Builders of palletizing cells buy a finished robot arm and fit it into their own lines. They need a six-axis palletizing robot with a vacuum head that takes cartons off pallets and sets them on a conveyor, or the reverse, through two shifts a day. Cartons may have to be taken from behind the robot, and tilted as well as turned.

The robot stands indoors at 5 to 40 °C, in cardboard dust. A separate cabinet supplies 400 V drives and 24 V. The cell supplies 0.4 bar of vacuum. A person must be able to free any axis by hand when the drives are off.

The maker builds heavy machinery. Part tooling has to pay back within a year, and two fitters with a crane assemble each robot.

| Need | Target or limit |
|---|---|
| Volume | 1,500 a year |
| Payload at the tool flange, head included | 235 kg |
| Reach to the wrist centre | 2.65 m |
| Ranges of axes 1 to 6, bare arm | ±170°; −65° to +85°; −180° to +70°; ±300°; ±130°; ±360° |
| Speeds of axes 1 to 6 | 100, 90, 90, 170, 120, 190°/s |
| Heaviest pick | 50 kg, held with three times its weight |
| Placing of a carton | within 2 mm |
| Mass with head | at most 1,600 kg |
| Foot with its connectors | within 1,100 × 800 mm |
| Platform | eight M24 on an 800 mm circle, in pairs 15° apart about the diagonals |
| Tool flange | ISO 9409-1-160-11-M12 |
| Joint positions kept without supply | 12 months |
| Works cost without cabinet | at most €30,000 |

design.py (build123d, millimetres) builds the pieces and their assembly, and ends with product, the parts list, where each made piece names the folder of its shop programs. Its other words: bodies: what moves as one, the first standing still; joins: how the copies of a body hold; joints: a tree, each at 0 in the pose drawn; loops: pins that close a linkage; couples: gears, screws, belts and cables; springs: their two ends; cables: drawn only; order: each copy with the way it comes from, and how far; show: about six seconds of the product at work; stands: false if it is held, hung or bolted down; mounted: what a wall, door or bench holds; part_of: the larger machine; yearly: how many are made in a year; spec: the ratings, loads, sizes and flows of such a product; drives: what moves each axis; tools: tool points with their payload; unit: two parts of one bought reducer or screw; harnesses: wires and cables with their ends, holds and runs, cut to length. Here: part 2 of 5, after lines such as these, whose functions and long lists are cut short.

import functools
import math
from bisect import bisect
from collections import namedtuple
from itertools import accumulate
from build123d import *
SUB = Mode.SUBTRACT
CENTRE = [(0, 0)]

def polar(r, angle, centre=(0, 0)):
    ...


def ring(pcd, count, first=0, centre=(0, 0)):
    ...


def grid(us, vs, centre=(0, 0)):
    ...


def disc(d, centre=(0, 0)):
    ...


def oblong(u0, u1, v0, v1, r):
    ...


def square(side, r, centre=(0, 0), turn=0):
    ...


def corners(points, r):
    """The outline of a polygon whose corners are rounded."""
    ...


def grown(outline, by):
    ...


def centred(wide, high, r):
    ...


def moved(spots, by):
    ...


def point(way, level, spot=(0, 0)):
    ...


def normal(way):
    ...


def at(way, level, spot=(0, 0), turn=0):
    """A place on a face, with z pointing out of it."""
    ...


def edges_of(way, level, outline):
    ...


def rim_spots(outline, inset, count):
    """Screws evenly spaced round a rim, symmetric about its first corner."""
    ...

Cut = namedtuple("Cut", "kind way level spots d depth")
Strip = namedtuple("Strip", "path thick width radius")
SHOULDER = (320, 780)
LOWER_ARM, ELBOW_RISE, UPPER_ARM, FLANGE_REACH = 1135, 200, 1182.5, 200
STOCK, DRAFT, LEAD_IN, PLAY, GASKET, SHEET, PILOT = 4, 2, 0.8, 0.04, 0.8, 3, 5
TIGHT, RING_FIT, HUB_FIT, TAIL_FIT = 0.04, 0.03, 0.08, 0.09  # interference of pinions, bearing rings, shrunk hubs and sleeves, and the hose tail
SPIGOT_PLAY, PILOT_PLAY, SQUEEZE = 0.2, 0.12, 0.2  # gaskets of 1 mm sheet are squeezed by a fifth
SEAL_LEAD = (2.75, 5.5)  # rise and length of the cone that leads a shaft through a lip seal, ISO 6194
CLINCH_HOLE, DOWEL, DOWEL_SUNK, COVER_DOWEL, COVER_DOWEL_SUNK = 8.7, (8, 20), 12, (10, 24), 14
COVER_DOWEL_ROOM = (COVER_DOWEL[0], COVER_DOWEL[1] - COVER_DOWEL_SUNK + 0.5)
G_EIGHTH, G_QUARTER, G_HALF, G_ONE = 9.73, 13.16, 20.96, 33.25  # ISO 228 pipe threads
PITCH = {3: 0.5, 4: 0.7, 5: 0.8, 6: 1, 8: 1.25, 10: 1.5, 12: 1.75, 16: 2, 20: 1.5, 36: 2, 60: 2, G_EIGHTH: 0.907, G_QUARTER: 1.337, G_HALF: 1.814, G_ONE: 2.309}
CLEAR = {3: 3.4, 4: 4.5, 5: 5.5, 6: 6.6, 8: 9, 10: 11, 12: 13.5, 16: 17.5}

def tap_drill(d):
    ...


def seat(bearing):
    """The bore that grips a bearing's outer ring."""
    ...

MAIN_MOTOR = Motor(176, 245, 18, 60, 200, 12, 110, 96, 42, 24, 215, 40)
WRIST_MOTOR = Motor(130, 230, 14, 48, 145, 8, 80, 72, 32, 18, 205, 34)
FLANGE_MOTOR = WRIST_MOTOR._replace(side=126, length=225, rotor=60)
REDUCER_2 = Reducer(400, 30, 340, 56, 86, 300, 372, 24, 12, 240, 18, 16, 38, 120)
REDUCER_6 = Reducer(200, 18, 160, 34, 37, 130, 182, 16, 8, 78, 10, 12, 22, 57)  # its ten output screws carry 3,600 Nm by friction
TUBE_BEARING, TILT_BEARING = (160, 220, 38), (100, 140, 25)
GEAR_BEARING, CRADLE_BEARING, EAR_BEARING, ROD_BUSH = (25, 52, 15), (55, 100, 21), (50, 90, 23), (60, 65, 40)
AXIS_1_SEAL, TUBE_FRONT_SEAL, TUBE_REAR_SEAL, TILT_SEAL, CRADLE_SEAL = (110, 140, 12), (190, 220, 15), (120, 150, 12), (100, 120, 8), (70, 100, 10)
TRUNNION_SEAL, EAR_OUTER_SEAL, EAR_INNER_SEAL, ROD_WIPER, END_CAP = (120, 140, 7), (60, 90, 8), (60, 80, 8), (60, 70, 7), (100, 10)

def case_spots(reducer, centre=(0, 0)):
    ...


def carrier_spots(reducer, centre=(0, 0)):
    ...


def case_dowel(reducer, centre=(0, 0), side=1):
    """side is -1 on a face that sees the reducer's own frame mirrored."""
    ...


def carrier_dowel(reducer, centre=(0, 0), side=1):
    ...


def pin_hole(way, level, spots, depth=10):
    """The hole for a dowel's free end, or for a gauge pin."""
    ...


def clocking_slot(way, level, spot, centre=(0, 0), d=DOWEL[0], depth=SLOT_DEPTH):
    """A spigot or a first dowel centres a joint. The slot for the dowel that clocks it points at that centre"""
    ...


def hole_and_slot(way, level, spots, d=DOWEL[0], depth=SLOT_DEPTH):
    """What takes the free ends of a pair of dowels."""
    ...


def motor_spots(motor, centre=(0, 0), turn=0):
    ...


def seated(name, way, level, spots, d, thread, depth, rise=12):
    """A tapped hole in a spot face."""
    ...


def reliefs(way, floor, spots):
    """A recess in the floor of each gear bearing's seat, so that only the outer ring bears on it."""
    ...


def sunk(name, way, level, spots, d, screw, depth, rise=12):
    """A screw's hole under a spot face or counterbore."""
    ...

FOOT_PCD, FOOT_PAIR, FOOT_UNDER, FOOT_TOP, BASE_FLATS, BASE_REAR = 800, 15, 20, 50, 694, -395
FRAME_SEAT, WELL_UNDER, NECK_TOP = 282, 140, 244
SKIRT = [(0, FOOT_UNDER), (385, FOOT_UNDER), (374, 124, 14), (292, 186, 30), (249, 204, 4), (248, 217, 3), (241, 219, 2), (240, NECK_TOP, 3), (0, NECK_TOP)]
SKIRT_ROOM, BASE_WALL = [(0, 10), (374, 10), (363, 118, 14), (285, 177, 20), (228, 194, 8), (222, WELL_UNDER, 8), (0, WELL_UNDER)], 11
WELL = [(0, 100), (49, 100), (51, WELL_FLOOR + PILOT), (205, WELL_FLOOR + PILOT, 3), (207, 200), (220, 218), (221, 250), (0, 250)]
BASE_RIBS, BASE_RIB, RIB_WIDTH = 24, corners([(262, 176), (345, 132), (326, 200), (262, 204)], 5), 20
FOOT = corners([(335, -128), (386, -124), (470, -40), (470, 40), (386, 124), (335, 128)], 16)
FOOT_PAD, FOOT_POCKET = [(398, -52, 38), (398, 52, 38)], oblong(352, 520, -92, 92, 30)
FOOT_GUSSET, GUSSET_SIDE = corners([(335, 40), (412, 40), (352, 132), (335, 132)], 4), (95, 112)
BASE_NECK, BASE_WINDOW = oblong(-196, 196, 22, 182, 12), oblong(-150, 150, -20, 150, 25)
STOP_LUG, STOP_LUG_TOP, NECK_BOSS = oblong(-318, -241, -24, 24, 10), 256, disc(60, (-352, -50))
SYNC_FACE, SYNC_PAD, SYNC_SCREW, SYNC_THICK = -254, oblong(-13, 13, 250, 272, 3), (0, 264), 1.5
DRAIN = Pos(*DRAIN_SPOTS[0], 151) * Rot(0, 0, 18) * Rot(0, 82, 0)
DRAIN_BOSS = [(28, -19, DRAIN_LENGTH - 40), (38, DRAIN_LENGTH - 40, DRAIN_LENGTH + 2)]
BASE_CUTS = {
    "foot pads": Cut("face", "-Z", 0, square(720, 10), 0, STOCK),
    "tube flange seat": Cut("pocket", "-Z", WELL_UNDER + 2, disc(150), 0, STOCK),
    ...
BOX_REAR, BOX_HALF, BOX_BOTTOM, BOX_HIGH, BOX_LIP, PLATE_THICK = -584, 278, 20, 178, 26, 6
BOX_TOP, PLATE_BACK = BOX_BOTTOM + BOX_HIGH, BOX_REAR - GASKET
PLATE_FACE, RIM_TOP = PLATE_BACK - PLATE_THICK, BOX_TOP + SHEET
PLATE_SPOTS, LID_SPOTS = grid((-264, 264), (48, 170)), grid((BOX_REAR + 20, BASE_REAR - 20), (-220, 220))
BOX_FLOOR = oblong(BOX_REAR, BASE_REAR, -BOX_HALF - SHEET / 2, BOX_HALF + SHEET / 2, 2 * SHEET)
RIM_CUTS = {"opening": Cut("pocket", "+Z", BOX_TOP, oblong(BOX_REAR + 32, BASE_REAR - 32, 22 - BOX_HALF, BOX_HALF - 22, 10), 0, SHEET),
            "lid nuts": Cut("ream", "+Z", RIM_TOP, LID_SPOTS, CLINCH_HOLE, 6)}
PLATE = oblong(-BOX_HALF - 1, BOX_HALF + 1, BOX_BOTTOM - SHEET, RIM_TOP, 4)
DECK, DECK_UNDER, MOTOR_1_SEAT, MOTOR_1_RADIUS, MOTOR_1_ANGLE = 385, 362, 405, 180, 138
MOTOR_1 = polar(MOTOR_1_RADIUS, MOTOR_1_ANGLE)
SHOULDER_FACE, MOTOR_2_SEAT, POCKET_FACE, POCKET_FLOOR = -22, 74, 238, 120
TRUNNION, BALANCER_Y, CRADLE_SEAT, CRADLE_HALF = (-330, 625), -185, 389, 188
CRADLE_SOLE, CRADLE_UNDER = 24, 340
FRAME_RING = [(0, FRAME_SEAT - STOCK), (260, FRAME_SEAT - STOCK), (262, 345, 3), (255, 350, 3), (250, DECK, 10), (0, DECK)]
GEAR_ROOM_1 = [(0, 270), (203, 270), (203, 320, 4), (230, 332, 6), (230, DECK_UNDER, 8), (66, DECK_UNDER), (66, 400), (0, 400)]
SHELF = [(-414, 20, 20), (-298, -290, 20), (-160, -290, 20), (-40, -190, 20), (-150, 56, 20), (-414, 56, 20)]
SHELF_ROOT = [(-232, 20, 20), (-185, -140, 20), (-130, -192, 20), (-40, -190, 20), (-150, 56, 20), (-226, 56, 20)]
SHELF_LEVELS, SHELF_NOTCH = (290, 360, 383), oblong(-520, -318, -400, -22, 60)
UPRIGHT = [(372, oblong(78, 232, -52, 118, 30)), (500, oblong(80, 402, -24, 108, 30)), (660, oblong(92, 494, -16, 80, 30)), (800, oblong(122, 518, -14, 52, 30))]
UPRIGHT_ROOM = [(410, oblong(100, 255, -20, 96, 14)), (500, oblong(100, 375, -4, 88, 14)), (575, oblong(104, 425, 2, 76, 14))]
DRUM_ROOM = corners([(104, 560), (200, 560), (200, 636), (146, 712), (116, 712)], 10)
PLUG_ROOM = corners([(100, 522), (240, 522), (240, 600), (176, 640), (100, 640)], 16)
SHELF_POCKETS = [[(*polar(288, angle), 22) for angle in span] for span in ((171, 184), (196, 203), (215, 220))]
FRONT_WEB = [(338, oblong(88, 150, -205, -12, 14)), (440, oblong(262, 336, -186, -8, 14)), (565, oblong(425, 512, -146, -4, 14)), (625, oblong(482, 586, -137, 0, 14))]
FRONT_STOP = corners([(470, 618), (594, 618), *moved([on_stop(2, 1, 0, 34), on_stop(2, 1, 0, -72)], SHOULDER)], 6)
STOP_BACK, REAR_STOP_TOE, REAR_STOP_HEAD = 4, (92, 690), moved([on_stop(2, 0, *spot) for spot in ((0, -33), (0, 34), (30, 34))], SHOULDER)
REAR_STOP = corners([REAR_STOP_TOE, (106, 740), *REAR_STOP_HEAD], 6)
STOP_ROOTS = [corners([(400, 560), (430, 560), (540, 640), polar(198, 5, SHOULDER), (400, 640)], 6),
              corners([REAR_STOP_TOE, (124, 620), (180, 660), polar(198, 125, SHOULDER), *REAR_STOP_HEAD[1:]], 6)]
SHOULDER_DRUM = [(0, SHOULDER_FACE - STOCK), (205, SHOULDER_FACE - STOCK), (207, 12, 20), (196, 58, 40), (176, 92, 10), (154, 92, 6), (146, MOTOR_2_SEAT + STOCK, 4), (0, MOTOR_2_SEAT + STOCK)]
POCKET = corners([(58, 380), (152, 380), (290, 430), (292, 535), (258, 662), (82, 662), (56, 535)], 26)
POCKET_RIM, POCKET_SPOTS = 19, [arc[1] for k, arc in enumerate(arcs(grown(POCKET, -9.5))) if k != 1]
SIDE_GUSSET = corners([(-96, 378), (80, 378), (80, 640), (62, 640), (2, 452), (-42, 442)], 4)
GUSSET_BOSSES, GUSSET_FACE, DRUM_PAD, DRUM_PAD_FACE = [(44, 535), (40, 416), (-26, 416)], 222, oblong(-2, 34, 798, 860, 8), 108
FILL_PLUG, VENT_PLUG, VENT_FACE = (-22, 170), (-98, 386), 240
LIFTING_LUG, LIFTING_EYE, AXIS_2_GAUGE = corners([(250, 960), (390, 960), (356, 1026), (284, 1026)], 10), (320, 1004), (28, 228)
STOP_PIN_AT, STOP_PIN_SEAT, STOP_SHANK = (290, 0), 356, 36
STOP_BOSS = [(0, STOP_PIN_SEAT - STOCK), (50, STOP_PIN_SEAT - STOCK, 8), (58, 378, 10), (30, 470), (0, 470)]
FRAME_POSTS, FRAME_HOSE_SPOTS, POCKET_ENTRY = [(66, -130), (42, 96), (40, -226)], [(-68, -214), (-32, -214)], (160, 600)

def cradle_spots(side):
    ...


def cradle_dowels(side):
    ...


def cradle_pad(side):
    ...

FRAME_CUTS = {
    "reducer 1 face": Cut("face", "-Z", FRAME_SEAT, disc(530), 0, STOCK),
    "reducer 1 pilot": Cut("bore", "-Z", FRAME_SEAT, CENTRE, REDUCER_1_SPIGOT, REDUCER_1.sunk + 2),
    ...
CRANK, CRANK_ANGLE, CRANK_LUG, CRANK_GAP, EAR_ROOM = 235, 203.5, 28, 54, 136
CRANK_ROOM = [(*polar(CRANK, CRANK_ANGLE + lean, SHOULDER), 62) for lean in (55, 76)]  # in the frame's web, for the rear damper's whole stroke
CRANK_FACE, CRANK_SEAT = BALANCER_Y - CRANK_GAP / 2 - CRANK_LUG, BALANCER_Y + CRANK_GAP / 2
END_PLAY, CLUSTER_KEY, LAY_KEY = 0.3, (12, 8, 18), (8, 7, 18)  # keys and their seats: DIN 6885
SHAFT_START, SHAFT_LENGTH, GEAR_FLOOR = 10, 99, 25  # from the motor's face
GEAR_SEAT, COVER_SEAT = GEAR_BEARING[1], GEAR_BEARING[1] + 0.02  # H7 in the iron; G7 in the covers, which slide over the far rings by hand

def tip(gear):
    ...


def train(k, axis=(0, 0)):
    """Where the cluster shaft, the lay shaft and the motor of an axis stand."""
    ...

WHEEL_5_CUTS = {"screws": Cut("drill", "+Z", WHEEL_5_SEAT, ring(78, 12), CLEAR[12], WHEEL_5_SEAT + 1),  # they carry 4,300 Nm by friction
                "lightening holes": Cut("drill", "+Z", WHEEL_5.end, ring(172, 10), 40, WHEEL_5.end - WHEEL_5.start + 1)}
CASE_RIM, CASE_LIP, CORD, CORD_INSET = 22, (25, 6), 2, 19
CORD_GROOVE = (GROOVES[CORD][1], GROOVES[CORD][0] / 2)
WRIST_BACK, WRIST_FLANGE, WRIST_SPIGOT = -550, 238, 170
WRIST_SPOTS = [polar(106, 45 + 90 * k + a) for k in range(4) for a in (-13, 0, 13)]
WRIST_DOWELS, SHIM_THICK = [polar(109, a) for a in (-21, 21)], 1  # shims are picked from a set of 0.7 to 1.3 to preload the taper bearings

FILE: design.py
# ---------------------------------------------------------------- Wrist
FORK_HALF, TILT_HALF, MOTOR_5_SEAT, CASE_5_FACE, COVER_5_BACK, CHEEK_FACE, WRIST_COVER_TOP = 104, 100, -115, -195, -232, 152, 188
TILT_SEAT, CAGE_ROOM = TILT_HALF - 11, (131, 5)  # bore and depth of the shoulder behind a 32920's cup, which clear its cage
CASE_5_SUMP, SUMP_FLOOR, TILT_BOSS = [(0, 0, 112), (-165, 0, 82)], -120, -143
CUP_FLOOR = -TILT_BOSS - TILT_BEARING[2]
CAGE_FLOOR = CUP_FLOOR - CAGE_ROOM[1]
# The left bearing lies between two seals. Grease goes in at its small end, from a nipple on top, and leaves at its big end, by a screw underneath
GREASE_IN, GREASE_OUT, GREASE_FACE = (0, CUP_FLOOR - 1), (0, CUP_FLOOR + TILT_BEARING[2] + 0.5), 109
PLUG_BRACKET_SEAT, PLUG_BRACKET_SPOTS, LOOP_CLAMP = 122, grid((-210, -180), [-17]), (-155, 51)
*SHAFTS_5, MOTOR_5 = train(5)
CASE_5 = [(0, 0, 158), (-345, 0, 80)]
CASE_5_SPOTS, CASE_5_DOWELS = rim_spots(CASE_5, CASE_RIM / 2, 16), rim_spots(CASE_5, CASE_RIM / 2, 8)[2::3]
CHEEK = [(2, 0, 108), (-398, 0, 106)]
CHEEK_SPOTS = [(x, side * z) for x, z in ((-82, 97), (-272, 96), (-460, 72)) for side in (-1, 1)]
WRIST_BODY = [(WRIST_BACK + 14, oblong(-115, 115, -115, 115, 113)), (-470, oblong(-136, 136, -114, 114, 62)), (-330, oblong(-138, 138, -106, 106, 30)),
              (-255, oblong(-138, 138, -96, 96, 26)), (-212, oblong(-138, 138, -50, 50, 22))]
WRIST_WINDOW, WRIST_CHANNEL = [(-398, 0, 86), (-276, -60, 26), (-276, 60, 26)], oblong(-280, -84, -78, 78, 24)
WRIST_ROOM = [(-516, oblong(-104, 104, -102, 102, 96)), (-470, oblong(-112, 124, -105, 105, 54)), (-330, oblong(-112, 126, -97, 97, 22)),
              (-260, oblong(-112, 126, -87, 87, 18)), (-223, oblong(-112, 126, -44, 44, 14))]
MOTOR_5_ROOM = oblong(-480, -252, -72, 72, 18)
WRIST_CUTS = {
    "gear cover face": Cut("face", "-Y", CASE_5_FACE, grown(CASE_5, 4), 0, STOCK),
    "right bearing boss": Cut("pocket", "-Y", TILT_BOSS, disc(170), 0, STOCK),
    "right bearing seat": Cut("bore", "-Y", TILT_BOSS, CENTRE, seat(TILT_BEARING), TILT_BEARING[2]),
    "right cage room": Cut("pocket", "-Y", -CAGE_FLOOR, disc(CAGE_ROOM[0]), 0, CAGE_ROOM[1]),
    "right seal seat": Cut("bore", "-Y", -CAGE_FLOOR, CENTRE, TILT_SEAL[1], 11),
    "gear bearing seats": Cut("bore", "-Y", MOTOR_5_SEAT - GEAR_FLOOR, SHAFTS_5, GEAR_SEAT, GEAR_BEARING[2]),
    **reliefs("-Y", MOTOR_5_SEAT - SHAFT_START, SHAFTS_5),
    "pinion hole": Cut("bore", "-Y", MOTOR_5_SEAT - GEAR_FLOOR, [MOTOR_5], 40, GEAR_FLOOR + STOCK + 1),
    "gear cover screws": Cut("tap", "-Y", CASE_5_FACE, CASE_5_SPOTS, 8, 20),
    "dowels": Cut("ream", "-Y", CASE_5_FACE, CASE_5_DOWELS, COVER_DOWEL[0], COVER_DOWEL_SUNK),
    "cable cover face": Cut("face", "+Y", CHEEK_FACE, grown(CHEEK, 4), 0, STOCK),
    "left bearing seat": Cut("bore", "+Y", CHEEK_FACE, CENTRE, seat(TILT_BEARING), CHEEK_FACE - CUP_FLOOR),
    "left cage room": Cut("pocket", "+Y", CAGE_FLOOR, disc(CAGE_ROOM[0]), 0, CAGE_ROOM[1]),
    "left seal seat": Cut("bore", "+Y", CAGE_FLOOR, CENTRE, TILT_SEAL[1], 11),
    "grease nipple": Cut("tap", "+Z", GREASE_FACE, [GREASE_IN], 6, 8),
    "grease way in": Cut("drill", "+Z", GREASE_FACE, [GREASE_IN], 4.5, 47),
    **seated("grease screw", "-Z", -GREASE_FACE, [GREASE_OUT], 18, 6, 12, STOCK),
    "grease way out": Cut("drill", "-Z", -GREASE_FACE, [GREASE_OUT], 4.5, 42),
    **seated("plug bracket screws", "+Y", PLUG_BRACKET_SEAT, PLUG_BRACKET_SPOTS, 26, 6, 10, STOCK),
    "loop clamp": Cut("tap", "+Y", CHEEK_FACE, [LOOP_CLAMP], 6, 12),
    "motor 5 face": Cut("pocket", "+Y", MOTOR_5_SEAT, square(136, 14, MOTOR_5), 0, STOCK),
    "motor 5 pilot": Cut("bore", "+Y", MOTOR_5_SEAT, [MOTOR_5], WRIST_MOTOR.spigot, 7),
    "motor 5 screws": Cut("tap", "+Y", MOTOR_5_SEAT, motor_spots(WRIST_MOTOR, MOTOR_5), 8, 14),
    **seated("cable post", "+Y", MOTOR_5_SEAT + 2, [(-434, -46)], 24, 10, 15, 4),
    "cable cover screws": Cut("tap", "+Y", CHEEK_FACE, CHEEK_SPOTS, 8, 20),
    "tube face": Cut("face", "-X", WRIST_BACK, disc(250), 0, STOCK),
    "tube pilot": Cut("bore", "-X", WRIST_BACK, CENTRE, WRIST_SPIGOT, 10),
    "tube screws": Cut("tap", "-X", WRIST_BACK, WRIST_SPOTS, 12, 22),
    **{f"tube slot {k}": clocking_slot("-X", WRIST_BACK, spot) for k, spot in enumerate(WRIST_DOWELS, 1)},
    "axis 5 gauge": pin_hole("+X", 110, [(132, 0)], 12),
}
CABLE_BRACKET = Strip([(-10, SHEET / 2), (22.5, SHEET / 2), (22.5, 70)], SHEET, 20, SHEET)  # comes on the harness with its clamp
CABLE_BRACKET_CUTS = {"post screw": Cut("drill", "+Y", SHEET, [(0, 10)], CLEAR[6], SHEET), "clamp nut": Cut("ream", "+X", 24, [(58, 10)], CLINCH_HOLE, 6)}
PLUG_WALL, PLUG_SHEET, PLUG_BRACKET_LOW = -240, 2, -45  # holds motor 6's two plug pairs where a hand reaches them
PLUG_BRACKET = Strip([(-168, PLUG_SHEET / 2), (PLUG_WALL, PLUG_SHEET / 2), (PLUG_WALL, 25)], PLUG_SHEET, 56, PLUG_SHEET)
PLUG_WINDOWS = {"m6": ((15, 16), (10, 19)), "r6": ((15, 42), (7.2, 13.2))}
PLUG_BRACKET_CUTS = {"screws": Cut("drill", "+Y", PLUG_SHEET, moved(PLUG_BRACKET_SPOTS, (0, -PLUG_BRACKET_LOW)), CLEAR[6], PLUG_SHEET),
                     **{plug: Cut("pocket", "+X", PLUG_WALL - PLUG_SHEET / 2, moved(centred(*size, 0.5), spot), 0, PLUG_SHEET) for plug, (spot, size) in PLUG_WINDOWS.items()}}
CLUSTER_5_END, WRIST_COVER_FACE = MOTOR_5_SEAT - SHAFT_START - SHAFT_LENGTH, CHEEK_FACE + GASKET
WRIST_HOSE_SPOTS, WRIST_HOSE_FACE = [(-72, 84), (-36, 84)], COVER_5_BACK - 3
COVER_5_CUTS = {
    "joint face": Cut("face", "+Y", CASE_5_FACE, grown(CASE_5, 4), 0, STOCK),
    "gear bearing seats": Cut("bore", "+Y", CLUSTER_5_END + 13, SHAFTS_5, COVER_SEAT, 13 + END_PLAY),
    **reliefs("+Y", CLUSTER_5_END - END_PLAY, SHAFTS_5),
    "O-ring groove": Cut("cord", "+Y", CASE_5_FACE, grown(CASE_5, -CORD_INSET), *CORD_GROOVE),
    **hole_and_slot("+Y", CASE_5_FACE, CASE_5_DOWELS, *COVER_DOWEL_ROOM),
    "hose bracket pad": Cut("pocket", "-Y", WRIST_HOSE_FACE, oblong(-92, -16, 62, 106, 12), 0, STOCK),
    "hose bracket screws": Cut("tap", "-Y", WRIST_HOSE_FACE, WRIST_HOSE_SPOTS, 8, 18),
    **sunk("screws", "-Y", CASE_5_FACE - 9, CASE_5_SPOTS, 22, 8, 14, 30),
    **seated("oil plugs", "-Y", COVER_5_BACK + 1, [(70, 0), (MOTOR_5[0] - 16, 0)], 32, G_HALF, 20, 3),
}
WRIST_COVER_NOSE, WRIST_COVER_PANEL = [(-8, WRIST_COVER_TOP + 1), (125, 164), (125, 200), (-8, 200)], [(-395, 0, 70), (-62, -62, 8), (-62, 62, 8)]
NOSE_PANEL, WRIST_COVER_LIP = [(8, 0, 70), (-40, 62, 8), (-40, -62, 8)], 12
WRIST_COVER_ROOM = [(-84, 0, 80), (CHEEK[1][0], 0, 78)]
WRIST_COVER_CUTS = {
    "joint face": Cut("face", "-Y", WRIST_COVER_FACE, grown(CHEEK, 4), 0, STOCK),
    "equipment holes": Cut("tap", "+Y", WRIST_COVER_TOP - 2, grid([-100], (-34, 34)), 8, 14),
    "clip holes": Cut("tap", "+Y", WRIST_COVER_TOP - 2, grid([-72], (-40, 40)), 5, 6),
    **sunk("screws", "+Y", WRIST_COVER_FACE + WRIST_COVER_LIP, CHEEK_SPOTS, 22, 8, WRIST_COVER_LIP + STOCK + 1, 26),
}
MOTOR_6_SEAT, MOTOR_6_SLOT, TILT_FRONT, TILT_GAP = 68, 130, 135, 67
TILT_CHEEK = [(0, 0, 68), (105, -42, 18), (105, 42, 18)]
# Motor 6's lead is potted into a gland. It passes a tunnel in the left cheek and the trunnion's grommet, is tied to a carrier on the trunnion,
# and winds on and off it, untwisted, from a rolling loop of 55 mm radius. A clamp and its plugs follow, under the wrist cover
LEAD_6, LEAD_6_RISE, LEAD_6_GLAND, LEAD_TUNNEL, TUNNEL_ROOF = 9, 74, (18, -175, -155), oblong(-80, 0, -11, 11, 5), 83
TRUNNION_FOOT = TILT_SEAT + SHIM_THICK
TRUNNION_SHOULDER, TRUNNION_LENGTH = CUP_FLOOR + TILT_BEARING[2] - TRUNNION_FOOT, CHEEK_FACE + 3 - TRUNNION_FOOT
TRUNNION_STEPS = [(TILT_BEARING[0] - PLAY, 0, TRUNNION_SHOULDER), (TRUNNION_SEAL[0] - PLAY, TRUNNION_SHOULDER, TRUNNION_LENGTH)]
TRUNNION_BORE, TRUNNION_LEADS = [(56, 0, TRUNNION_LENGTH)], [0, TRUNNION_LENGTH]
LEAD_CARRIER, LEAD_CARRIER_THICK = [(0, 0, 40), (*polar(35, 245), 5.5), (0, 0, -29), (*polar(35, -15), 5.5)], 10
LEAD_CARRIER_TURN, LEAD_CARRIER_ANGLES = -45, (0, 180)
LEAD_CARRIER_CUTS = {"screws": Cut("drill", "+Z", LEAD_CARRIER_THICK, [polar(34.5, a - LEAD_CARRIER_TURN) for a in LEAD_CARRIER_ANGLES], CLEAR[4], LEAD_CARRIER_THICK + 2),
                     "tie hole": Cut("drill", "+X", 41, [(0, 3.5)], 4, 15)}
TRUNNION_CUTS = {**sunk("screws", "+Z", TRUNNION_LENGTH - 9, ring(80, 6, 30), 15, 8, TRUNNION_LENGTH - 8, 9),
                 "carrier screws": Cut("tap", "+Z", TRUNNION_LENGTH, [polar(34.5, a) for a in LEAD_CARRIER_ANGLES], 4, 8)}
SHIM, TRUNNION_GROMMET, GROMMET_HOLE = disc(94), (TRUNNION_BORE[0][0] + 3.2, 20, 30), (-8, 13)
SHIM_CUTS = {"opening": Cut("pocket", "+Z", 0, disc(58), 0, SHIM_THICK), "screws": Cut("drill", "+Z", SHIM_THICK, TRUNNION_CUTS["screws"].spots, CLEAR[8], SHIM_THICK)}
TILT_CUTS = {
    "reducer 6 face": Cut("face", "+X", TILT_FRONT, disc(210), 0, STOCK),
    "reducer 6 pilot": Cut("bore", "+X", TILT_FRONT, CENTRE, REDUCER_6.body, REDUCER_6.sunk + 6),
    "motor 6 pilot": Cut("bore", "+X", TILT_FRONT - REDUCER_6.sunk - 6, CENTRE, FLANGE_MOTOR.spigot, 28),
    "motor 6 lead-in": Cut("back", "+X", MOTOR_6_SEAT, CENTRE, FLANGE_MOTOR.spigot, 0),
    "reducer 6 slot": clocking_slot("+X", TILT_FRONT, *case_dowel(REDUCER_6)),
    "axis 5 gauge": pin_hole("+Y", TILT_HALF + 1, [(122, 0)], 12),
    **seated("fill plug", "+Z", 95, [(94, 0)], 20, G_QUARTER, 24, 7),
    **seated("drain plug", "-Z", -95, [(94, 0)], 20, G_QUARTER, 24, 7),
    "reducer 6 screws": Cut("tap", "+X", TILT_FRONT, case_spots(REDUCER_6), 8, 20),
    "motor 6 screws": Cut("tap", "+X", TILT_FRONT - REDUCER_6.sunk - 6, motor_spots(FLANGE_MOTOR), 8, 30),
    "motor 6 face": Cut("pocket", "-X", MOTOR_6_SEAT, centred(MOTOR_6_SLOT, 220, 10), 0, STOCK),
    "wheel pilot": Cut("bore", "-Y", -TILT_HALF, CENTRE, TILT_BEARING[0], TILT_HALF - TILT_SEAT),
    "wheel screws": Cut("tap", "-Y", -TILT_SEAT, WHEEL_5_CUTS["screws"].spots, 12, 27),
    "trunnion pilot": Cut("bore", "+Y", TILT_HALF, CENTRE, TILT_BEARING[0], TILT_HALF - TILT_SEAT),
    "wire hole": Cut("bore", "+Y", TILT_SEAT, CENTRE, 50, 25),
    "trunnion screws": Cut("tap", "+Y", TILT_SEAT, TRUNNION_CUTS["screws"].spots, 8, 16),
}
# Tool flange ISO 9409-1-160-11-M12; z = 0 is its face
DISC_SEAT = TILT_FRONT + REDUCER_6.face - FLANGE_REACH
DISC_STEPS = [(148, DISC_SEAT - 3, -24), (200, -24, 0)]
DISC_BORE = [(REDUCER_6.carrier + PILOT_PLAY / 2, DISC_SEAT - 3, DISC_SEAT), (32, DISC_SEAT, -8), (100, -8, 0)]
TOOL_SPOTS = ring(160, 12, 180)
DISC_CUTS = {
    **sunk("carrier screws", "+Z", -19, carrier_spots(REDUCER_6), 20, 12, 11, 11),
    "axis 6 gauge": pin_hole("+Z", 0, case_dowel(REDUCER_6), 25),
    "tool screws": Cut("tap", "+Z", 0, TOOL_SPOTS[1:], 12, 18),
    "dowel hole": Cut("ream", "+Z", 0, TOOL_SPOTS[:1], 12, 14),
    "carrier slot": clocking_slot("-Z", DISC_SEAT, *carrier_dowel(REDUCER_6)),
}

# ---------------------------------------------------------------- Balancer: z along the rod from the trunnions, y along these
BALANCER_D, BALANCER_BACK, BALANCER_FRONT, SPRING_SEAT, LID_THICK = 356, -202, 256, 235, 12
BALANCER_SPOTS = [polar(184, 90 + 120 * k + a) for k in range(3) for a in (-18, 0, 18)]
BALANCER_LID = [(*polar(r - 40, 90 + 120 * k + a), 40) for k in range(3) for a, r in ((-22, 202), (0, 203), (22, 202), (60, 186))]
BALANCER_SKIN = [(0, BALANCER_BACK + 4), (BALANCER_D / 2, BALANCER_BACK + 4), (BALANCER_D / 2, BALANCER_FRONT - 4, 34), (92, BALANCER_FRONT - 2, 4), (88, BALANCER_FRONT + STOCK), (0, BALANCER_FRONT + STOCK)]
BALANCER_ROOM = [(0, -215), (168, -215), (168, SPRING_SEAT, 6), (44, SPRING_SEAT), (44, 270), (0, 270)]
SEAL_TRACK, JOURNAL_START, JOURNAL_END = 183, CRADLE_HALF + 12, CRADLE_HALF + 35
GUIDE_STEPS, GUIDE_BORE = [(96 - PLAY, -130, 0), (170, 0, 20)], [(ROD_BUSH[1], -130, 13), (ROD_WIPER[1], 13, 20)]
GUIDE_CUTS = {"screws": Cut("drill", "+Z", 20, ring(140, 6), CLEAR[10], 21)}
BALANCER_CUTS = {
    "guide face": Cut("face", "+Z", BALANCER_FRONT, disc(186), 0, STOCK),
    "guide bore": Cut("bore", "+Z", BALANCER_FRONT, CENTRE, 96, 23),
    "guide screws": Cut("tap", "+Z", BALANCER_FRONT, GUIDE_CUTS["screws"].spots, 10, 26),
    "lid face": Cut("face", "-Z", BALANCER_BACK, disc(412), 0, STOCK),
    "lid screws": Cut("tap", "-Z", BALANCER_BACK, BALANCER_SPOTS, 12, 22),
    **{f"{name} {what}": Cut("stub", way, side * level, CENTRE, d, end - level)
       for name, way, side in (("left", "+Y", 1), ("right", "-Y", -1))
       for what, d, level, end in (("journal", CRADLE_BEARING[0] - PLAY, JOURNAL_START, JOURNAL_END), ("seal track", CRADLE_SEAL[0], SEAL_TRACK, JOURNAL_START))},
}
BALANCER_EYE = [(-186, 40, 20), (-172, 8, 4), (-172, 72, 4)]
CAP_STEPS, CAP_BORE = [(200, 0, 6), (146, 6, 14), (84, 14, 18)], [(120, 0, 8)]
CAP_CUTS = {"screws": Cut("drill", "+Z", 6, ring(174, 4), CLEAR[8], 7)}
BALANCER_LID_CUTS = {
    "opening": Cut("pocket", "+Z", 0, disc(120), 0, LID_THICK),
    "screws": Cut("drill", "+Z", LID_THICK, BALANCER_SPOTS, CLEAR[12], LID_THICK),
    "cap screws": Cut("tap", "+Z", LID_THICK, CAP_CUTS["screws"].spots, 8, 16),
}
# The springs give 92 N/mm: 16 kN with the arm upright, and 36 kN or 8,500 Nm leaning fully forward, at 660 to 730 MPa of shear (EN 13906 allows 810).
# They are coiled hot from 51CrV4, the middle one left-handed, then tempered, ground flat at both ends, preset and shot-peened, all as one step
SPRINGS, SPRING_FREE = {"outer": (326, 26, 4.5), "middle": (260, 22, 5.75), "inner": (202, 18, 7.5)}, 600  # outside, wire, active coils
SPRING_TRACKS, TRACK_DEPTH = [(d / 2 - wire - 1, d / 2 + 1) for d, wire, _ in SPRINGS.values()], 8  # each has its own at both ends
ROD_LENGTH, ROD_THREAD, EAR_NECK, EAR_WIDTH = 496, 36, 116, 46
ROD_STEPS = [(ROD_THREAD, -40, -6), (32, -6, 0), (ROD_BUSH[0] - 2 * PLAY, 0, ROD_LENGTH), (32, ROD_LENGTH, ROD_LENGTH + 6), (ROD_THREAD, ROD_LENGTH + 6, ROD_LENGTH + 42)]
PISTON, PISTON_THICK = disc(326), 20
ROD_NUT = (ROD_THREAD, 55, 18)  # thread, across flats, height
PISTON_CUTS = {"rod thread": Cut("tap", "+Z", 0, CENTRE, ROD_THREAD, PISTON_THICK + 4), "spring tracks": Cut("ring", "+Z", -TRACK_DEPTH, SPRING_TRACKS, 0, TRACK_DEPTH)}
EAR = [(0, 0, 57), (-EAR_NECK + 5, 27, 5), (-EAR_NECK + 5, -27, 5)]
CIRCLIP, CIRCLIP_SLOT = (80, 93.5, 3), 3.15  # DIN 472, 90 x 3
EAR_CUTS = {
    "neck face": Cut("face", "-X", -EAR_NECK, centred(64, 54, 12), 0, STOCK),
    "bearing seat": Cut("bore", "+Z", EAR_WIDTH / 2, CENTRE, seat(EAR_BEARING), (EAR_WIDTH + EAR_BEARING[2]) / 2),
    "shoulder": Cut("bore", "+Z", -EAR_BEARING[2] / 2, CENTRE, EAR_INNER_SEAL[1], 12.5),
    "seal lead-in": Cut("back", "+Z", -EAR_WIDTH / 2, CENTRE, EAR_INNER_SEAL[1], 0),
    "circlip groove": Cut("groove", "+Z", EAR_BEARING[2] / 2 + CIRCLIP_SLOT, CENTRE, CIRCLIP[1], CIRCLIP_SLOT),
    "rod thread": Cut("tap", "-X", -EAR_NECK, CENTRE, ROD_THREAD, 46),
    **seated("grease nipple", "+Y", 48, [(-30, 0)], 14, 6, 8, 6),
    "grease way": Cut("drill", "+Y", 48, [(-30, 0)], 3, 19),  # to the groove round the bearing's outer ring
}
# One screw draws the pin's shoulder, the bearing's inner ring and the spacer tight against the inner lug
PIN_SHOULDER, PIN_END = CRANK_FACE - BALANCER_Y + EAR_BEARING[2] / 2, CRANK_FACE - CRANK_SEAT - CRANK_LUG / 2 + 1
PIN_STEPS = [(EAR_BEARING[0] - PLAY, PIN_END, PIN_SHOULDER), (EAR_OUTER_SEAL[0] - PLAY, PIN_SHOULDER, 0)]
PIN_CUTS = {"screw": Cut("drill", "+Z", 0, CENTRE, CLEAR[12], 1 - PIN_END)}
SPACER_LENGTH = (CRANK_GAP - EAR_BEARING[2]) / 2
SPACER_STEPS, SPACER_BORE = [(EAR_INNER_SEAL[0] - PLAY, 0, SPACER_LENGTH)], [(EAR_BEARING[0] + PLAY, 0, SPACER_LENGTH)]
# The cradle's two arms are drawn where they stand on the frame
CRADLE_THICK = 60
LEFT_CRADLE = [(*TRUNNION, 62), (-384, CRADLE_SEAT + 26, 16), (-276, CRADLE_SEAT + 26, 16), (-312, 500, 53)]
# The right arm leans out round the barrel. Its neck is as long as its foot, so that the pull goes straight into the screws
RIGHT_CRADLE = [(CRADLE_SEAT + 10, grown(cradle_pad(-1), -2)), (425, oblong(-322, -152, -336, -274, 14)), (470, oblong(-354, -184, -400, -338, 14)),
                (535, oblong(-380, -244, -425, -369, 14)), (TRUNNION[1], oblong(-388, -272, -430, -376, 14))]


def cradle_cuts(side):
    inner, outer = ("-Y", "+Y")[::side]
    face = BALANCER_Y + side * CRADLE_HALF
    return {
        "inner face": Cut("pocket", inner, face, disc(128, TRUNNION), 0, STOCK),
        "bearing seat": Cut("bore", inner, face, [TRUNNION], seat(CRADLE_BEARING), JOURNAL_START - CRADLE_HALF + CRADLE_BEARING[2]),
        "cap seat": Cut("bore", outer, face + side * CRADLE_THICK, [TRUNNION], *END_CAP),
        "sole": Cut("face", "-Z", CRADLE_SEAT, grown(cradle_pad(side), 4), 0, STOCK),
        **hole_and_slot("-Z", CRADLE_SEAT, cradle_dowels(side)),
        **({"screws": Cut("drill", "-Z", CRADLE_SEAT, cradle_spots(side), CLEAR[16], CRADLE_SOLE + 3), "screws seat": Cut("spot", "+Z", CRADLE_SEAT + CRADLE_SOLE, cradle_spots(side), 26, 60)}
           if side > 0 else {"screws": Cut("tap", "-Z", CRADLE_SEAT, cradle_spots(side), 16, CRADLE_SOLE + 6)}),
    }


# ---------------------------------------------------------------- Vacuum head: z away from the flange, x along the pad
COLUMN_SPOTS, CARRIER_Z, CARRIER_THICK, POST_LENGTH = ring(78, 6, 30), 205, 12, 88
ADAPTER_STEPS, ADAPTER_BORE = [(DISC_BORE[2][0] - PLAY, -6, 0), (200, 0, 20)], [(40, -6, 20)]
ADAPTER_CUTS = {
    "flange screws": Cut("drill", "-Z", 0, TOOL_SPOTS[1::2], CLEAR[12], 21),
    "dowel slot": clocking_slot("-Z", 0, TOOL_SPOTS[0], d=12, depth=16),
    **sunk("column screws", "-Z", 5, COLUMN_SPOTS, 15, 8, 16, 11),
}
COLUMN_STEPS, COLUMN_BORE = [(100, 20, CARRIER_Z)], [(56, 20, CARRIER_Z)]
COLUMN_CUTS = {"adapter screws": Cut("tap", "-Z", 20, COLUMN_SPOTS, 8, 18), "carrier screws": Cut("tap", "+Z", CARRIER_Z, COLUMN_SPOTS, 8, 22)}
PAD, PAD_Y, POST_SPOTS = centred(640, 128, 8), (35, 165), grid((-200, 200), [0])
PAD_POSTS = [spot for y in PAD_Y for spot in moved(POST_SPOTS, (0, y))]
CHAMBER_Z, CHAMBER_DEEP, BRIDGE, PORT_PLATE, FOAM = CARRIER_Z + CARRIER_THICK + POST_LENGTH, 36, 29, 5, 20
PAD_SPOTS, SUCTION_PORTS = grid(range(-308, 309, 154), (-54, 54)), grid(range(-275, 276, 50), (-24, 24))
MANIFOLD_AT, MANIFOLD_SIDE, MANIFOLD_HIGH, MANIFOLD_SPOTS = (-330, -75), 110, 90, grid((-40, 40), (-40, 40))
VALVE_BOX_AT, VALVE_BOX, VALVE_BOX_SPOTS, VALVE_LENGTH, VALVE_Z = (20, 160), (130, 70, 50), grid((-45, 45), [0]), 115, -44
CARRIER = corners([(-390, -135), (-250, -135), (-60, -70), (225, -10), (225, 200), (-225, 200), (-390, -15)], 20)
CARRIER_CUTS = {
    "front window": Cut("pocket", "+Z", 0, oblong(-170, -80, -20, 160, 20), 0, CARRIER_THICK),
    "rear window": Cut("pocket", "+Z", 0, oblong(100, 170, 20, 160, 20), 0, CARRIER_THICK),
    "column screws": Cut("drill", "+Z", CARRIER_THICK, COLUMN_SPOTS, CLEAR[8], CARRIER_THICK),
    "manifold screws": Cut("drill", "+Z", CARRIER_THICK, moved(MANIFOLD_SPOTS, MANIFOLD_AT), CLEAR[8], CARRIER_THICK),
    "valve box screws": Cut("drill", "+Z", CARRIER_THICK, moved(VALVE_BOX_SPOTS, VALVE_BOX_AT), CLEAR[8], CARRIER_THICK),
    "post screws": Cut("drill", "-Z", 0, PAD_POSTS, CLEAR[8], CARRIER_THICK),
}
PAD_POST_FLATS, PAD_POST_STEPS = 27, [(33, 0, POST_LENGTH), (9, POST_LENGTH, POST_LENGTH + 3), (12, POST_LENGTH + 3, POST_LENGTH + 16)]
PAD_POST_CUTS = {"screw": Cut("tap", "-Z", 0, CENTRE, 8, 22)}
CHAMBER_CUTS = {
    "posts": Cut("tap", "-Z", 0, POST_SPOTS, 12, 19),
    "hose port": Cut("tap", "-Z", 0, [(270, 0)], G_ONE, 23),
    "switch port": Cut("tap", "-Z", 0, [(-284, -20)], G_EIGHTH, 21),
    "chamber": Cut("pocket", "+Z", BRIDGE, centred(600, 88, 14), 0, CHAMBER_DEEP - BRIDGE),
    **{f"{name} well": Cut("pocket", "+Z", roof, oblong(*span, -43, 43, 14), 0, BRIDGE - roof)  # the bridges between them keep the posts' holes blind
       for name, span, roof in (("switch", (-299, -218), 12), ("middle", (-182, 182), 8), ("hose", (218, 299), 18))},
    "plate screws": Cut("tap", "+Z", CHAMBER_DEEP, PAD_SPOTS, 6, 14),
}
# The 48 cells hold 1.7 kN at 0.4 bar of vacuum, three times a pick of 58 kg. Their fine ports keep the vacuum where no carton covers them.
PORT_PLATE_CUTS = {"ports": Cut("drill", "+Z", PORT_PLATE, SUCTION_PORTS, 2.5, PORT_PLATE + 1), "screws": Cut("drill", "+Z", PORT_PLATE, PAD_SPOTS, CLEAR[6], PORT_PLATE)}
FOAM_CUTS = {"cells": Cut("drill", "+Z", FOAM, SUCTION_PORTS, 34, FOAM), "screw heads": Cut("drill", "+Z", FOAM, PAD_SPOTS, 14.5, FOAM)}
ELBOW_TAIL, RISER, GLAND_LENGTH, GLAND = (45, 28), 116, 60, Pos(0, 0, VALVE_BOX[2] - 14) * Rot(35, 0, 0)
MANIFOLD_CUTS = {
    "hose socket": Cut("bore", "-Z", -MANIFOLD_HIGH, CENTRE, 56, 66),
    "screws": Cut("tap", "+Z", 0, MANIFOLD_SPOTS, 8, 20),
    "left valve port": Cut("tap", "+Y", MANIFOLD_SIDE / 2, [(0, VALVE_Z)], G_ONE, 38),
    "right valve port": Cut("tap", "-Y", -MANIFOLD_SIDE / 2, [(0, VALVE_Z)], G_ONE, 38),
}
TAIL_STEPS, TAIL_BORE = [(56 + TAIL_FIT, -20, 0), (76, 0, 30), (54, 30, 75)], [(46, -20, 75)]

# ---------------------------------------------------------------- Gaskets: axis, level, outline, window, holes, screw
GASKETS = {"pocket": ("Y", POCKET_FACE, POCKET, grown(POCKET, -POCKET_RIM), POCKET_SPOTS, 6),
           "lid": ("Z", RIM_TOP, BOX_FLOOR, RIM_CUTS["opening"].spots, LID_SPOTS, 6),
           "plate": ("X", PLATE_BACK, PLATE, oblong(BOX_LIP - BOX_HALF, BOX_HALF - BOX_LIP, BOX_BOTTOM + 7, BOX_TOP - 7, 6), PLATE_SPOTS, 6),
           "wrist": ("Y", CHEEK_FACE, CHEEK, grown(CHEEK, -20), CHEEK_SPOTS, 8),
           "chamber": ("Z", CHAMBER_DEEP, PAD, CHAMBER_CUTS["chamber"].spots, PAD_SPOTS, 6)}


def gasket_sheet(kind):
    axis, level, outline, window, spots, screw = GASKETS[kind]
    level, thick = level - SQUEEZE / 2, GASKET + SQUEEZE
    return axis, level, thick, outline, {"holes": Cut("drill", "+" + axis, level + thick, spots, CLEAR[screw], thick),
                                         "window": Cut("pocket", "+" + axis, level, window, 0, thick)}


# ---------------------------------------------------------------- Hose pack and cable posts
HOSE, CONDUIT, STRIP, STRIP_WIDTH, HOLDER_RISE, HOLDER_PITCH = 63, 36, 8, 60, 52, 36
LEAD, CONDUIT_AT, COUPLING_NUT = 10, (58, HOLDER_RISE), (60, 70, 9)
HOLDER_BLOCK, PROTECTOR, PROTECTOR_AT, PROTECTOR_WAY = 84, (84, 36), (110, 185, 100), (0.6, 0.25, -0.75)
COUPLING_STEPS, COUPLING_BORE = [(60, -75, -30), (70, -30, -20), (HOSE - 0.4, -20, 16), (COUPLING_NUT[0], 16, 30), (54, 30, 75)], [(46, -75, 75)]
BRACKETS = {
    "frame": [(0, -22), (0, 60), (-130, 256), (-280, 256)],
    "arm": [(0, -22), (0, 125)],
    "housing": [(0, -22), (0, 60), (-130, 60), (-130, 330)],
    "wrist": [(0, -20), (0, 54), (140, 158), (285, 158), (347, 96)],
}
CABLE_POSTS, POST_FLATS = {"short": 80, "long": 140}, 17


def clamp_centre(d):
    return d / 2 + 10, d / 2 + 4


def post_steps(kind):
    return [(10, -12.5, -2.5), (7.6, -2.5, 0), (21, 0, CABLE_POSTS[kind])]


def post_cuts(kind):
    return {"clamp screw": Cut("tap", "+Z", CABLE_POSTS[kind], CENTRE, 6, 12)}


def bracket_strip(kind):
    """A hose bracket lies on x = STRIP / 2, with its two screws at y = 0."""
    return Strip(BRACKETS[kind], STRIP, STRIP_WIDTH, 2 * STRIP)


def holder_place(kind):
    """The hose holder's seat, on the last leg of its bracket."""
    a, b = (Vector(p) for p in BRACKETS[kind][-2:])
    along = (b - a).normalized()
    out = Vector(-along.Y, along.X)
    return Location(Plane(b - along * 30 + out * STRIP / 2 + Vector(0, 0, STRIP_WIDTH / 2), x_dir=(0, 0, 1), z_dir=out))


def bracket_holes(kind):
    """Where the screw heads sit: two into the robot, two into the holder."""
    return ([at("-X", -STRIP / 2, (0, STRIP_WIDTH / 2 + side * HOLDER_PITCH / 2)) for side in (-1, 1)],
            [holder_place(kind) * at("-Z", -STRIP, (side * HOLDER_PITCH / 2, 0)) for side in (-1, 1)])


# ================================================================ Features
def sketch(way, level, outline):
    return Face(Wire(edges_of(way, level, outline)))


def polygon(points, radii=None):
    face = Face(Wire.make_polygon(points))
    for spot, r in zip(points, radii or []):
        if r:
            face = face.fillet_2d(r, [face.vertices().sort_by_distance(spot)[0]])
    return face


def pad(axis, start, end, outline, draft=0, mode=Mode.ADD):
    """An outline extruded along an axis; with draft it narrows toward its end."""
    if draft:
        narrow = grown(outline, -abs(end - start) * math.tan(math.radians(draft)))
        loft([sketch(axis, start, outline), sketch(axis, end, narrow)], ruled=True, mode=mode)
    else:
        extrude(sketch(axis, start, outline), end - start, dir=normal(axis), mode=mode)


def blend(axis, sections, ruled=False, mode=Mode.ADD):
    loft([sketch(axis, level, outline) for level, outline in sections], ruled=ruled, mode=mode)


def spin(axis, profile, centre=(0, 0), mode=Mode.ADD, seam=250):
    """A revolved profile of (radius, level) or (radius, level, fillet)."""
    face = polygon([point(axis, p[1], polar(p[0], seam, centre)) for p in profile], [p[2] if len(p) > 2 else 0 for p in profile])
    revolve(face, Axis(point(axis, 0, centre), normal(axis)), mode=mode)


def cutters(cut):
    """What a cut takes away."""
    if cut.kind in ("face", "pocket"):
        return [Solid.extrude(sketch(cut.way, cut.level, cut.spots), normal(cut.way) * (cut.depth + 1))]
    if cut.kind == "cord":
        outer, inner = (sketch(cut.way, cut.level, grown(cut.spots, side * cut.d / 2)) for side in (1, -1))
        return [Solid.extrude((outer - inner).face(), -normal(cut.way) * cut.depth)]
    if cut.kind == "ring":
        return [at(cut.way, cut.level) * (Solid.make_cylinder(outer, cut.depth + 1) - Solid.make_cylinder(inner, cut.depth + 1)) for inner, outer in cut.spots]
    r, deep = cut.d / 2, cut.depth
    if cut.kind == "stub":
        profile = [(r, 0), (r + 20.3, 0), (r + 20.3, deep), (r - LEAD_IN, deep), (r, deep - LEAD_IN)]
    elif cut.kind == "tap":
        core, drilled = tap_drill(cut.d) / 2, deep + 2 * PITCH[cut.d]
        profile = [(0, 0), (r, 0), (r, -deep), (core, -deep), (core, -drilled), (0, -drilled)]
    elif cut.kind == "bore":
        profile = [(0, 0), (r + LEAD_IN, 0), (r, -LEAD_IN), (r, -deep), (0, -deep)]
    elif cut.kind == "back":
        profile = [(0, -1), (r + LEAD_IN + 1, -1), (r - 1, LEAD_IN + 1), (0, LEAD_IN + 1)]
    else:
        end = deep if cut.kind == "spot" else -deep
        profile = [(0, 0), (r, 0), (r, end), (0, end)]
    cutter = Solid.revolve(polygon([(x, 0, z) for x, z in profile]), 360, Axis.Z)
    return [at(cut.way, cut.level, spot) * cutter for spot in cut.spots]


def machine(cuts, place=Location()):
    """Faces first, then seats and bores, then holes."""
    for kinds in (("face", "pocket", "ring"), ("spot", "stub", "bore"), ("back", "groove", "cord", "ream", "tap"), ("drill",)):
        if tools := [place * tool for cut in cuts.values() if cut.kind in kinds for tool in cutters(cut)]:
            add(tools, mode=SUB)


def contour(steps, inside=False, edge=0.5, leads=()):
    """(radius, z) along steps of (diameter, from, to), with a chamfer on each edge that stands out, or a seal's lead-in at the levels in leads."""
    way, points = -1 if inside else 1, []
    for before, (d, start, end), after in zip([None] + steps, steps, steps[1:] + [None]):
        for other, level, inward in ((before, start, 1), (after, end, -1)):
            rise, length = SEAL_LEAD if level in leads else (way * edge, edge)
            proud = other is None or way * (d - other[0]) > 3 * edge
            points += [(d / 2 - rise, level), (d / 2, level + inward * length)][::inward] if proud else [(d / 2, level)]
    return points


def turned(steps, bore=(), leads=()):
    """A stepped shaft or ring about z. A bore that ends short of the far face is blind."""
    start, end = steps[0][1], steps[-1][2]
    inside = contour(list(bore), True) if bore else [(0, start), (0, end)]
    if bore and bore[-1][2] < end:
        inside = inside[:-2] + [(bore[-1][0] / 2, bore[-1][2]), (0, bore[-1][2]), (0, end)]
    spin("Z", contour(steps, leads=leads) + inside[::-1])


def teeth(gear):
    """Involute gaps, 20 degrees, with a tooth on +x."""
    pitch, alpha = gear.module * gear.teeth / 2, math.radians(20)
    base, root, outside = pitch * math.cos(alpha), pitch + gear.module * (gear.shift - 1.25), tip(gear)[0] / 2 + 0.2

    def half_gap(r):
        a = math.acos(min(base / r, 1))
        thick = gear.module * (math.pi / 2 + 2 * gear.shift * math.tan(alpha)) - gear.backlash
        return math.degrees(math.pi / gear.teeth - thick / pitch / 2 - math.tan(alpha) + alpha + math.tan(a) - a)

    low = max(base, root)
    flanks = [[polar(r, 180 / gear.teeth + side * half_gap(r)) for r in (root, *(low + (outside - low) * (k / 5) ** 1.5 for k in range(6)))] for side in (-1, 1)]
    with BuildSketch(Plane.XY.offset(gear.start), mode=Mode.PRIVATE) as gap:
        with BuildLine():
            for flank in flanks:
                Spline(flank[1:])
                if low > root:
                    Line(flank[:2])
            Line(flanks[0][0], flanks[1][0])
            Polyline(flanks[0][-1], polar(outside + 1, 180 / gear.teeth), flanks[1][-1])
        make_face()
    cutter = extrude(gap.sketch, gear.end - gear.start, dir=(0, 0, 1), mode=Mode.PRIVATE)
    with PolarLocations(0, gear.teeth):
        add(cutter, mode=SUB)


def keyway(width, to, length):
    extrude(polygon([(0, -width / 2), (to, -width / 2), (to, width / 2), (0, width / 2)]), length, dir=(0, 0, 1), mode=SUB)


def folded(strip):
    """Sheet bent along its middle line, from z = 0 to its width."""
    path = [Vector(p) for p in strip.path]
    ways = [(b - a).normalized() for a, b in zip(path, path[1:])]
    points, radii = [], []
    for side in (1, -1):
        for p, a, b in list(zip(path, ways[:1] + ways, ways + ways[-1:]))[::side]:
            points.append(p + Vector(-a.Y - b.Y, a.X + b.X) * (side * strip.thick / 2 / (1 + a.dot(b))))
            bend = side * a.cross(b).Z
            radii.append(0 if abs(bend) < 1e-6 else strip.radius + strip.thick * (bend < 0))
    extrude(polygon(points, radii), strip.width, dir=(0, 0, 1))


def section(x, y0, y1, z0, z1, n, mid, slope):
    """The outline across a link at x. n: 2 an ellipse, 6 nearly square, above and below mid, from which both halves lean in."""
    y, half, edges = (y0 + y1) / 2, (y1 - y0) / 2, []
    for high, power in zip((z1 - mid, z0 - mid), n):
        lean = min(slope * abs(high), 0.6 * half)
        turns = [k * math.pi / 400 for k in range(401)]
        rise = [abs(math.sin(t)) ** (2 / power) if 0 < k < 400 else 0 for k, t in enumerate(turns)]
        fine = [Vector(x, y + (half - lean * r) * math.copysign(abs(math.cos(t)) ** (2 / power), math.cos(t)), mid + high * r) for t, r in zip(turns, rise)]
        run = [0, *accumulate((b - a).length for a, b in zip(fine, fine[1:]))]
        spots = [(bisect(run, s := run[-1] * k / 12) - 1, s) for k in range(1, 12)]
        points = [fine[0], *(fine[i] + (fine[i + 1] - fine[i]) * ((s - run[i]) / (run[i + 1] - run[i])) for i, s in spots), fine[-1]]
        ways = [Vector(0, -lean, way * high).normalized() * (run[-1] / 12) for way in (1, -1)]
        edges.append(Edge.make_spline(points, ways, parameters=list(range(13)), scale=False))
    return Wire(edges)


def barrel_end(row, depth):
    """Rows that close a link with a barrel about z."""
    x, y0, y1, z0, z1, n, mid = row
    y = (y0 + y1) / 2
    return [(x + depth * (1 - math.sqrt(1 - f * f)), y + (y0 - y) * f, y + (y1 - y) * f, mid + (z0 - mid) * fz, mid + (z1 - mid) * fz, n, mid)
            for f in (0.12, 0.2, 0.3, 0.4, 0.5, 0.6, 0.7, 0.8, 0.87, 0.93, 0.97, 0.99, 1) for fz in [1 - (1 - f) ** 4 * 0.3]]


def even(rows, count=36):
    """Rows at even steps, on curves that pass through the given ones."""
    flat = [(*r[:5], *r[5], r[6]) for r in rows]
    steps = [math.hypot(b[0] - a[0], max(abs(v - u) for u, v in zip(a[1:5], b[1:5]))) for a, b in zip(flat, flat[1:])]
    rates = [[(v - u) / h for u, v in zip(a, b)] for a, b, h in zip(flat, flat[1:], steps)]
    slopes = [rates[0], *([2 * p * q / (p + q) if p * q > 0 else 0 for p, q in zip(a, b)] for a, b in zip(rates, rates[1:])), rates[-1]]
    out = []
    for i in range(count):
        s, k = i * sum(steps) / (count - 1), 0
        while k < len(steps) - 1 and s > steps[k]:
            s, k = s - steps[k], k + 1
        t, h = s / steps[k], steps[k]
        r = [(1 + 2 * t) * (1 - t) ** 2 * a + t * (1 - t) ** 2 * h * p + t * t * (3 - 2 * t) * b + t * t * (t - 1) * h * q
             for a, b, p, q in zip(flat[k], flat[k + 1], slopes[k], slopes[k + 1])]
        out.append((*r[:5], (r[5], r[6]), r[7]))
    return out


def link_rows(rows, wall, start, end):
    """Even rows (x, y0, y1, z0, z1, n, mid) of a link with a barrel at each end; with a wall, of the room inside."""
    rows = [(r[0], r[1] + wall, r[2] - wall, r[3] + wall, r[4] - wall, *r[5:]) for r in rows]
    first, last = (rows[0][0] + wall, *rows[0][1:]), (rows[-1][0] - wall, *rows[-1][1:])
    return even(barrel_end(first, start - wall) + rows[1:-1] + barrel_end(last, wall - end)[::-1])


def body(rows, wall, start, end, plane):
    """A smooth link through its rows; with a wall, the room inside."""
    rows = link_rows(rows, wall, start, end)
    near = [(rows[max(k - 1, 0)], rows[min(k + 1, len(rows) - 1)]) for k in range(len(rows))]
    steep = [min(math.hypot(1, max(abs(b[1] - a[1]), abs(b[2] - a[2])) / (b[0] - a[0])), 4) for a, b in near]
    return Solid.make_loft([plane * section(*r, math.tan(math.radians(DRAFT)) * s) for r, s in zip(rows, steep)])


# ================================================================ Castings, as they leave the sand
@functools.cache
def base_casting():
    with BuildPart() as foot:
        pad("Z", FOOT_UNDER, FOOT_TOP, FOOT, DRAFT)
        pad("Z", FOOT_UNDER, -STOCK, FOOT_PAD, DRAFT)
        for side in (-1, 1):
            pad("Y", side * GUSSET_SIDE[0], side * GUSSET_SIDE[1], FOOT_GUSSET)
    with BuildPart() as recess:
        pad("Z", 200, FOOT_TOP, grown(FOOT_POCKET, 5), DRAFT)
    with BuildPart() as rib:
        pad("Y", -RIB_WIDTH / 2, RIB_WIDTH / 2, BASE_RIB)
    with BuildPart() as bolt_boss:
        pad("Z", 200, 0, grown(FOOT_POCKET, BASE_WALL + 7), DRAFT)
    with BuildPart() as room:
        spin("Z", SKIRT_ROOM)
        pad("Z", 0, NECK_TOP, square(BASE_FLATS - 2 * BASE_WALL, 20), DRAFT, Mode.INTERSECT)
        with PolarLocations(0, 4, 45):
            add(bolt_boss.part, mode=SUB)
    with BuildPart() as drain:
        turned(DRAIN_BOSS)
    with BuildPart() as base:
        spin("Z", SKIRT, seam=180)
        pad("Z", FOOT_UNDER - 1, NECK_TOP + 1, square(BASE_FLATS, 20), DRAFT, Mode.INTERSECT)
        with PolarLocations(0, BASE_RIBS, 180 / BASE_RIBS):
            add(rib.part)
        with PolarLocations(0, 4, 45):
            add(recess.part, mode=SUB)
            add(foot.part)
        pad("X", BASE_REAR, -220, BASE_NECK)
        pad("Z", 170, STOP_LUG_TOP, STOP_LUG, DRAFT)
        pad("X", SYNC_FACE, -240, SYNC_PAD)
        pad("Z", 176, 192, NECK_BOSS, DRAFT)
        pad("Y", 290, BASE_CUTS["side earth point"].level, disc(24, *BASE_CUTS["side earth point"].spots), DRAFT)
        add(room.part, mode=SUB)
        add(DRAIN * drain.part)
        spin("Z", WELL, mode=SUB)
        pad("X", BASE_REAR - 10, -240, BASE_WINDOW, mode=SUB)
        pad("X", BASE_REAR + 30, -290, oblong(-182, 182, -20, 168, 16), mode=SUB)
    return base.part


@functools.cache
def frame_casting():
    with BuildPart() as frame:
        spin("Z", FRAME_RING, seam=180)
        blend("Z", zip(SHELF_LEVELS, (SHELF_ROOT, SHELF, grown(SHELF, 1))), ruled=True)
        pad("Z", SHELF_LEVELS[0], DECK, SHELF_NOTCH, mode=SUB)
        for side in (-1, 1):
            pad("Z", CRADLE_UNDER, CRADLE_SEAT + STOCK, cradle_pad(side))
        for pocket in SHELF_POCKETS:
            pad("Z", SHELF_LEVELS[0] - 10, 352, pocket, mode=SUB)
        pad("Z", 350, MOTOR_1_SEAT + STOCK, square(MAIN_MOTOR.side + 2, 16, MOTOR_1, MOTOR_1_ANGLE))
        blend("Z", UPRIGHT)
        blend("Z", FRONT_WEB)
        pad("Y", CRANK_SEAT + CRANK_LUG + 6, CRANK_FACE, CRANK_ROOM, mode=SUB)
        spin("Y", SHOULDER_DRUM, SHOULDER)
        pad("Y", STOP_BACK, -139, FRONT_STOP)
        pad("Y", STOP_BACK, -124, REAR_STOP)
        for root in STOP_ROOTS:
            pad("Y", STOP_BACK, SHOULDER_FACE - STOCK, root)
        pad("Y", -8, 28, LIFTING_LUG)
        spin("Z", STOP_BOSS, STOP_PIN_AT, seam=180)
        pad("Y", 50, POCKET_FACE + STOCK, POCKET)
        pad("Y", 200, 214, SIDE_GUSSET)
        for spot in GUSSET_BOSSES:
            pad("Y", 201, GUSSET_FACE, disc(32, spot), DRAFT)
        pad("Z", DECK - 5, MOTOR_1_SEAT + 3, disc(38, FILL_PLUG), DRAFT)
        pad("Y", 180, VENT_FACE + 2, disc(36, VENT_PLUG))
        pad("X", 145, DRUM_PAD_FACE, DRUM_PAD, DRAFT)
        pad("X", 56, 82, disc(66, POCKET_ENTRY))
        pad("X", 98, FRAME_CUTS["tube cable post"].level, disc(28, *FRAME_CUTS["tube cable post"].spots), DRAFT)
        spin("Z", GEAR_ROOM_1, mode=SUB)
        pad("Z", DECK_UNDER - 5, VENT_PLUG[1] + 6, disc(20, (VENT_PLUG[0], 196)), DRAFT, SUB)
        blend("Z", UPRIGHT_ROOM, mode=SUB)
        pad("Y", POCKET_FLOOR, POCKET_FACE + 10, grown(POCKET, -POCKET_RIM), mode=SUB)
        pad("Y", 12, 58, DRUM_ROOM, mode=SUB)
        pad("Y", 50, POCKET_FLOOR + 1, PLUG_ROOM, mode=SUB)
        pad("X", 40, 110, disc(46, POCKET_ENTRY), mode=SUB)
        pad("Y", SHOULDER_FACE - 10, SHOULDER_FACE + REDUCER_2.sunk + STOCK, disc(REDUCER_2.body - 2 * STOCK, SHOULDER), DRAFT, SUB)
        pad("Y", 0, 100, disc(MAIN_MOTOR.spigot - 2 * STOCK, SHOULDER), mode=SUB)
    return frame.part
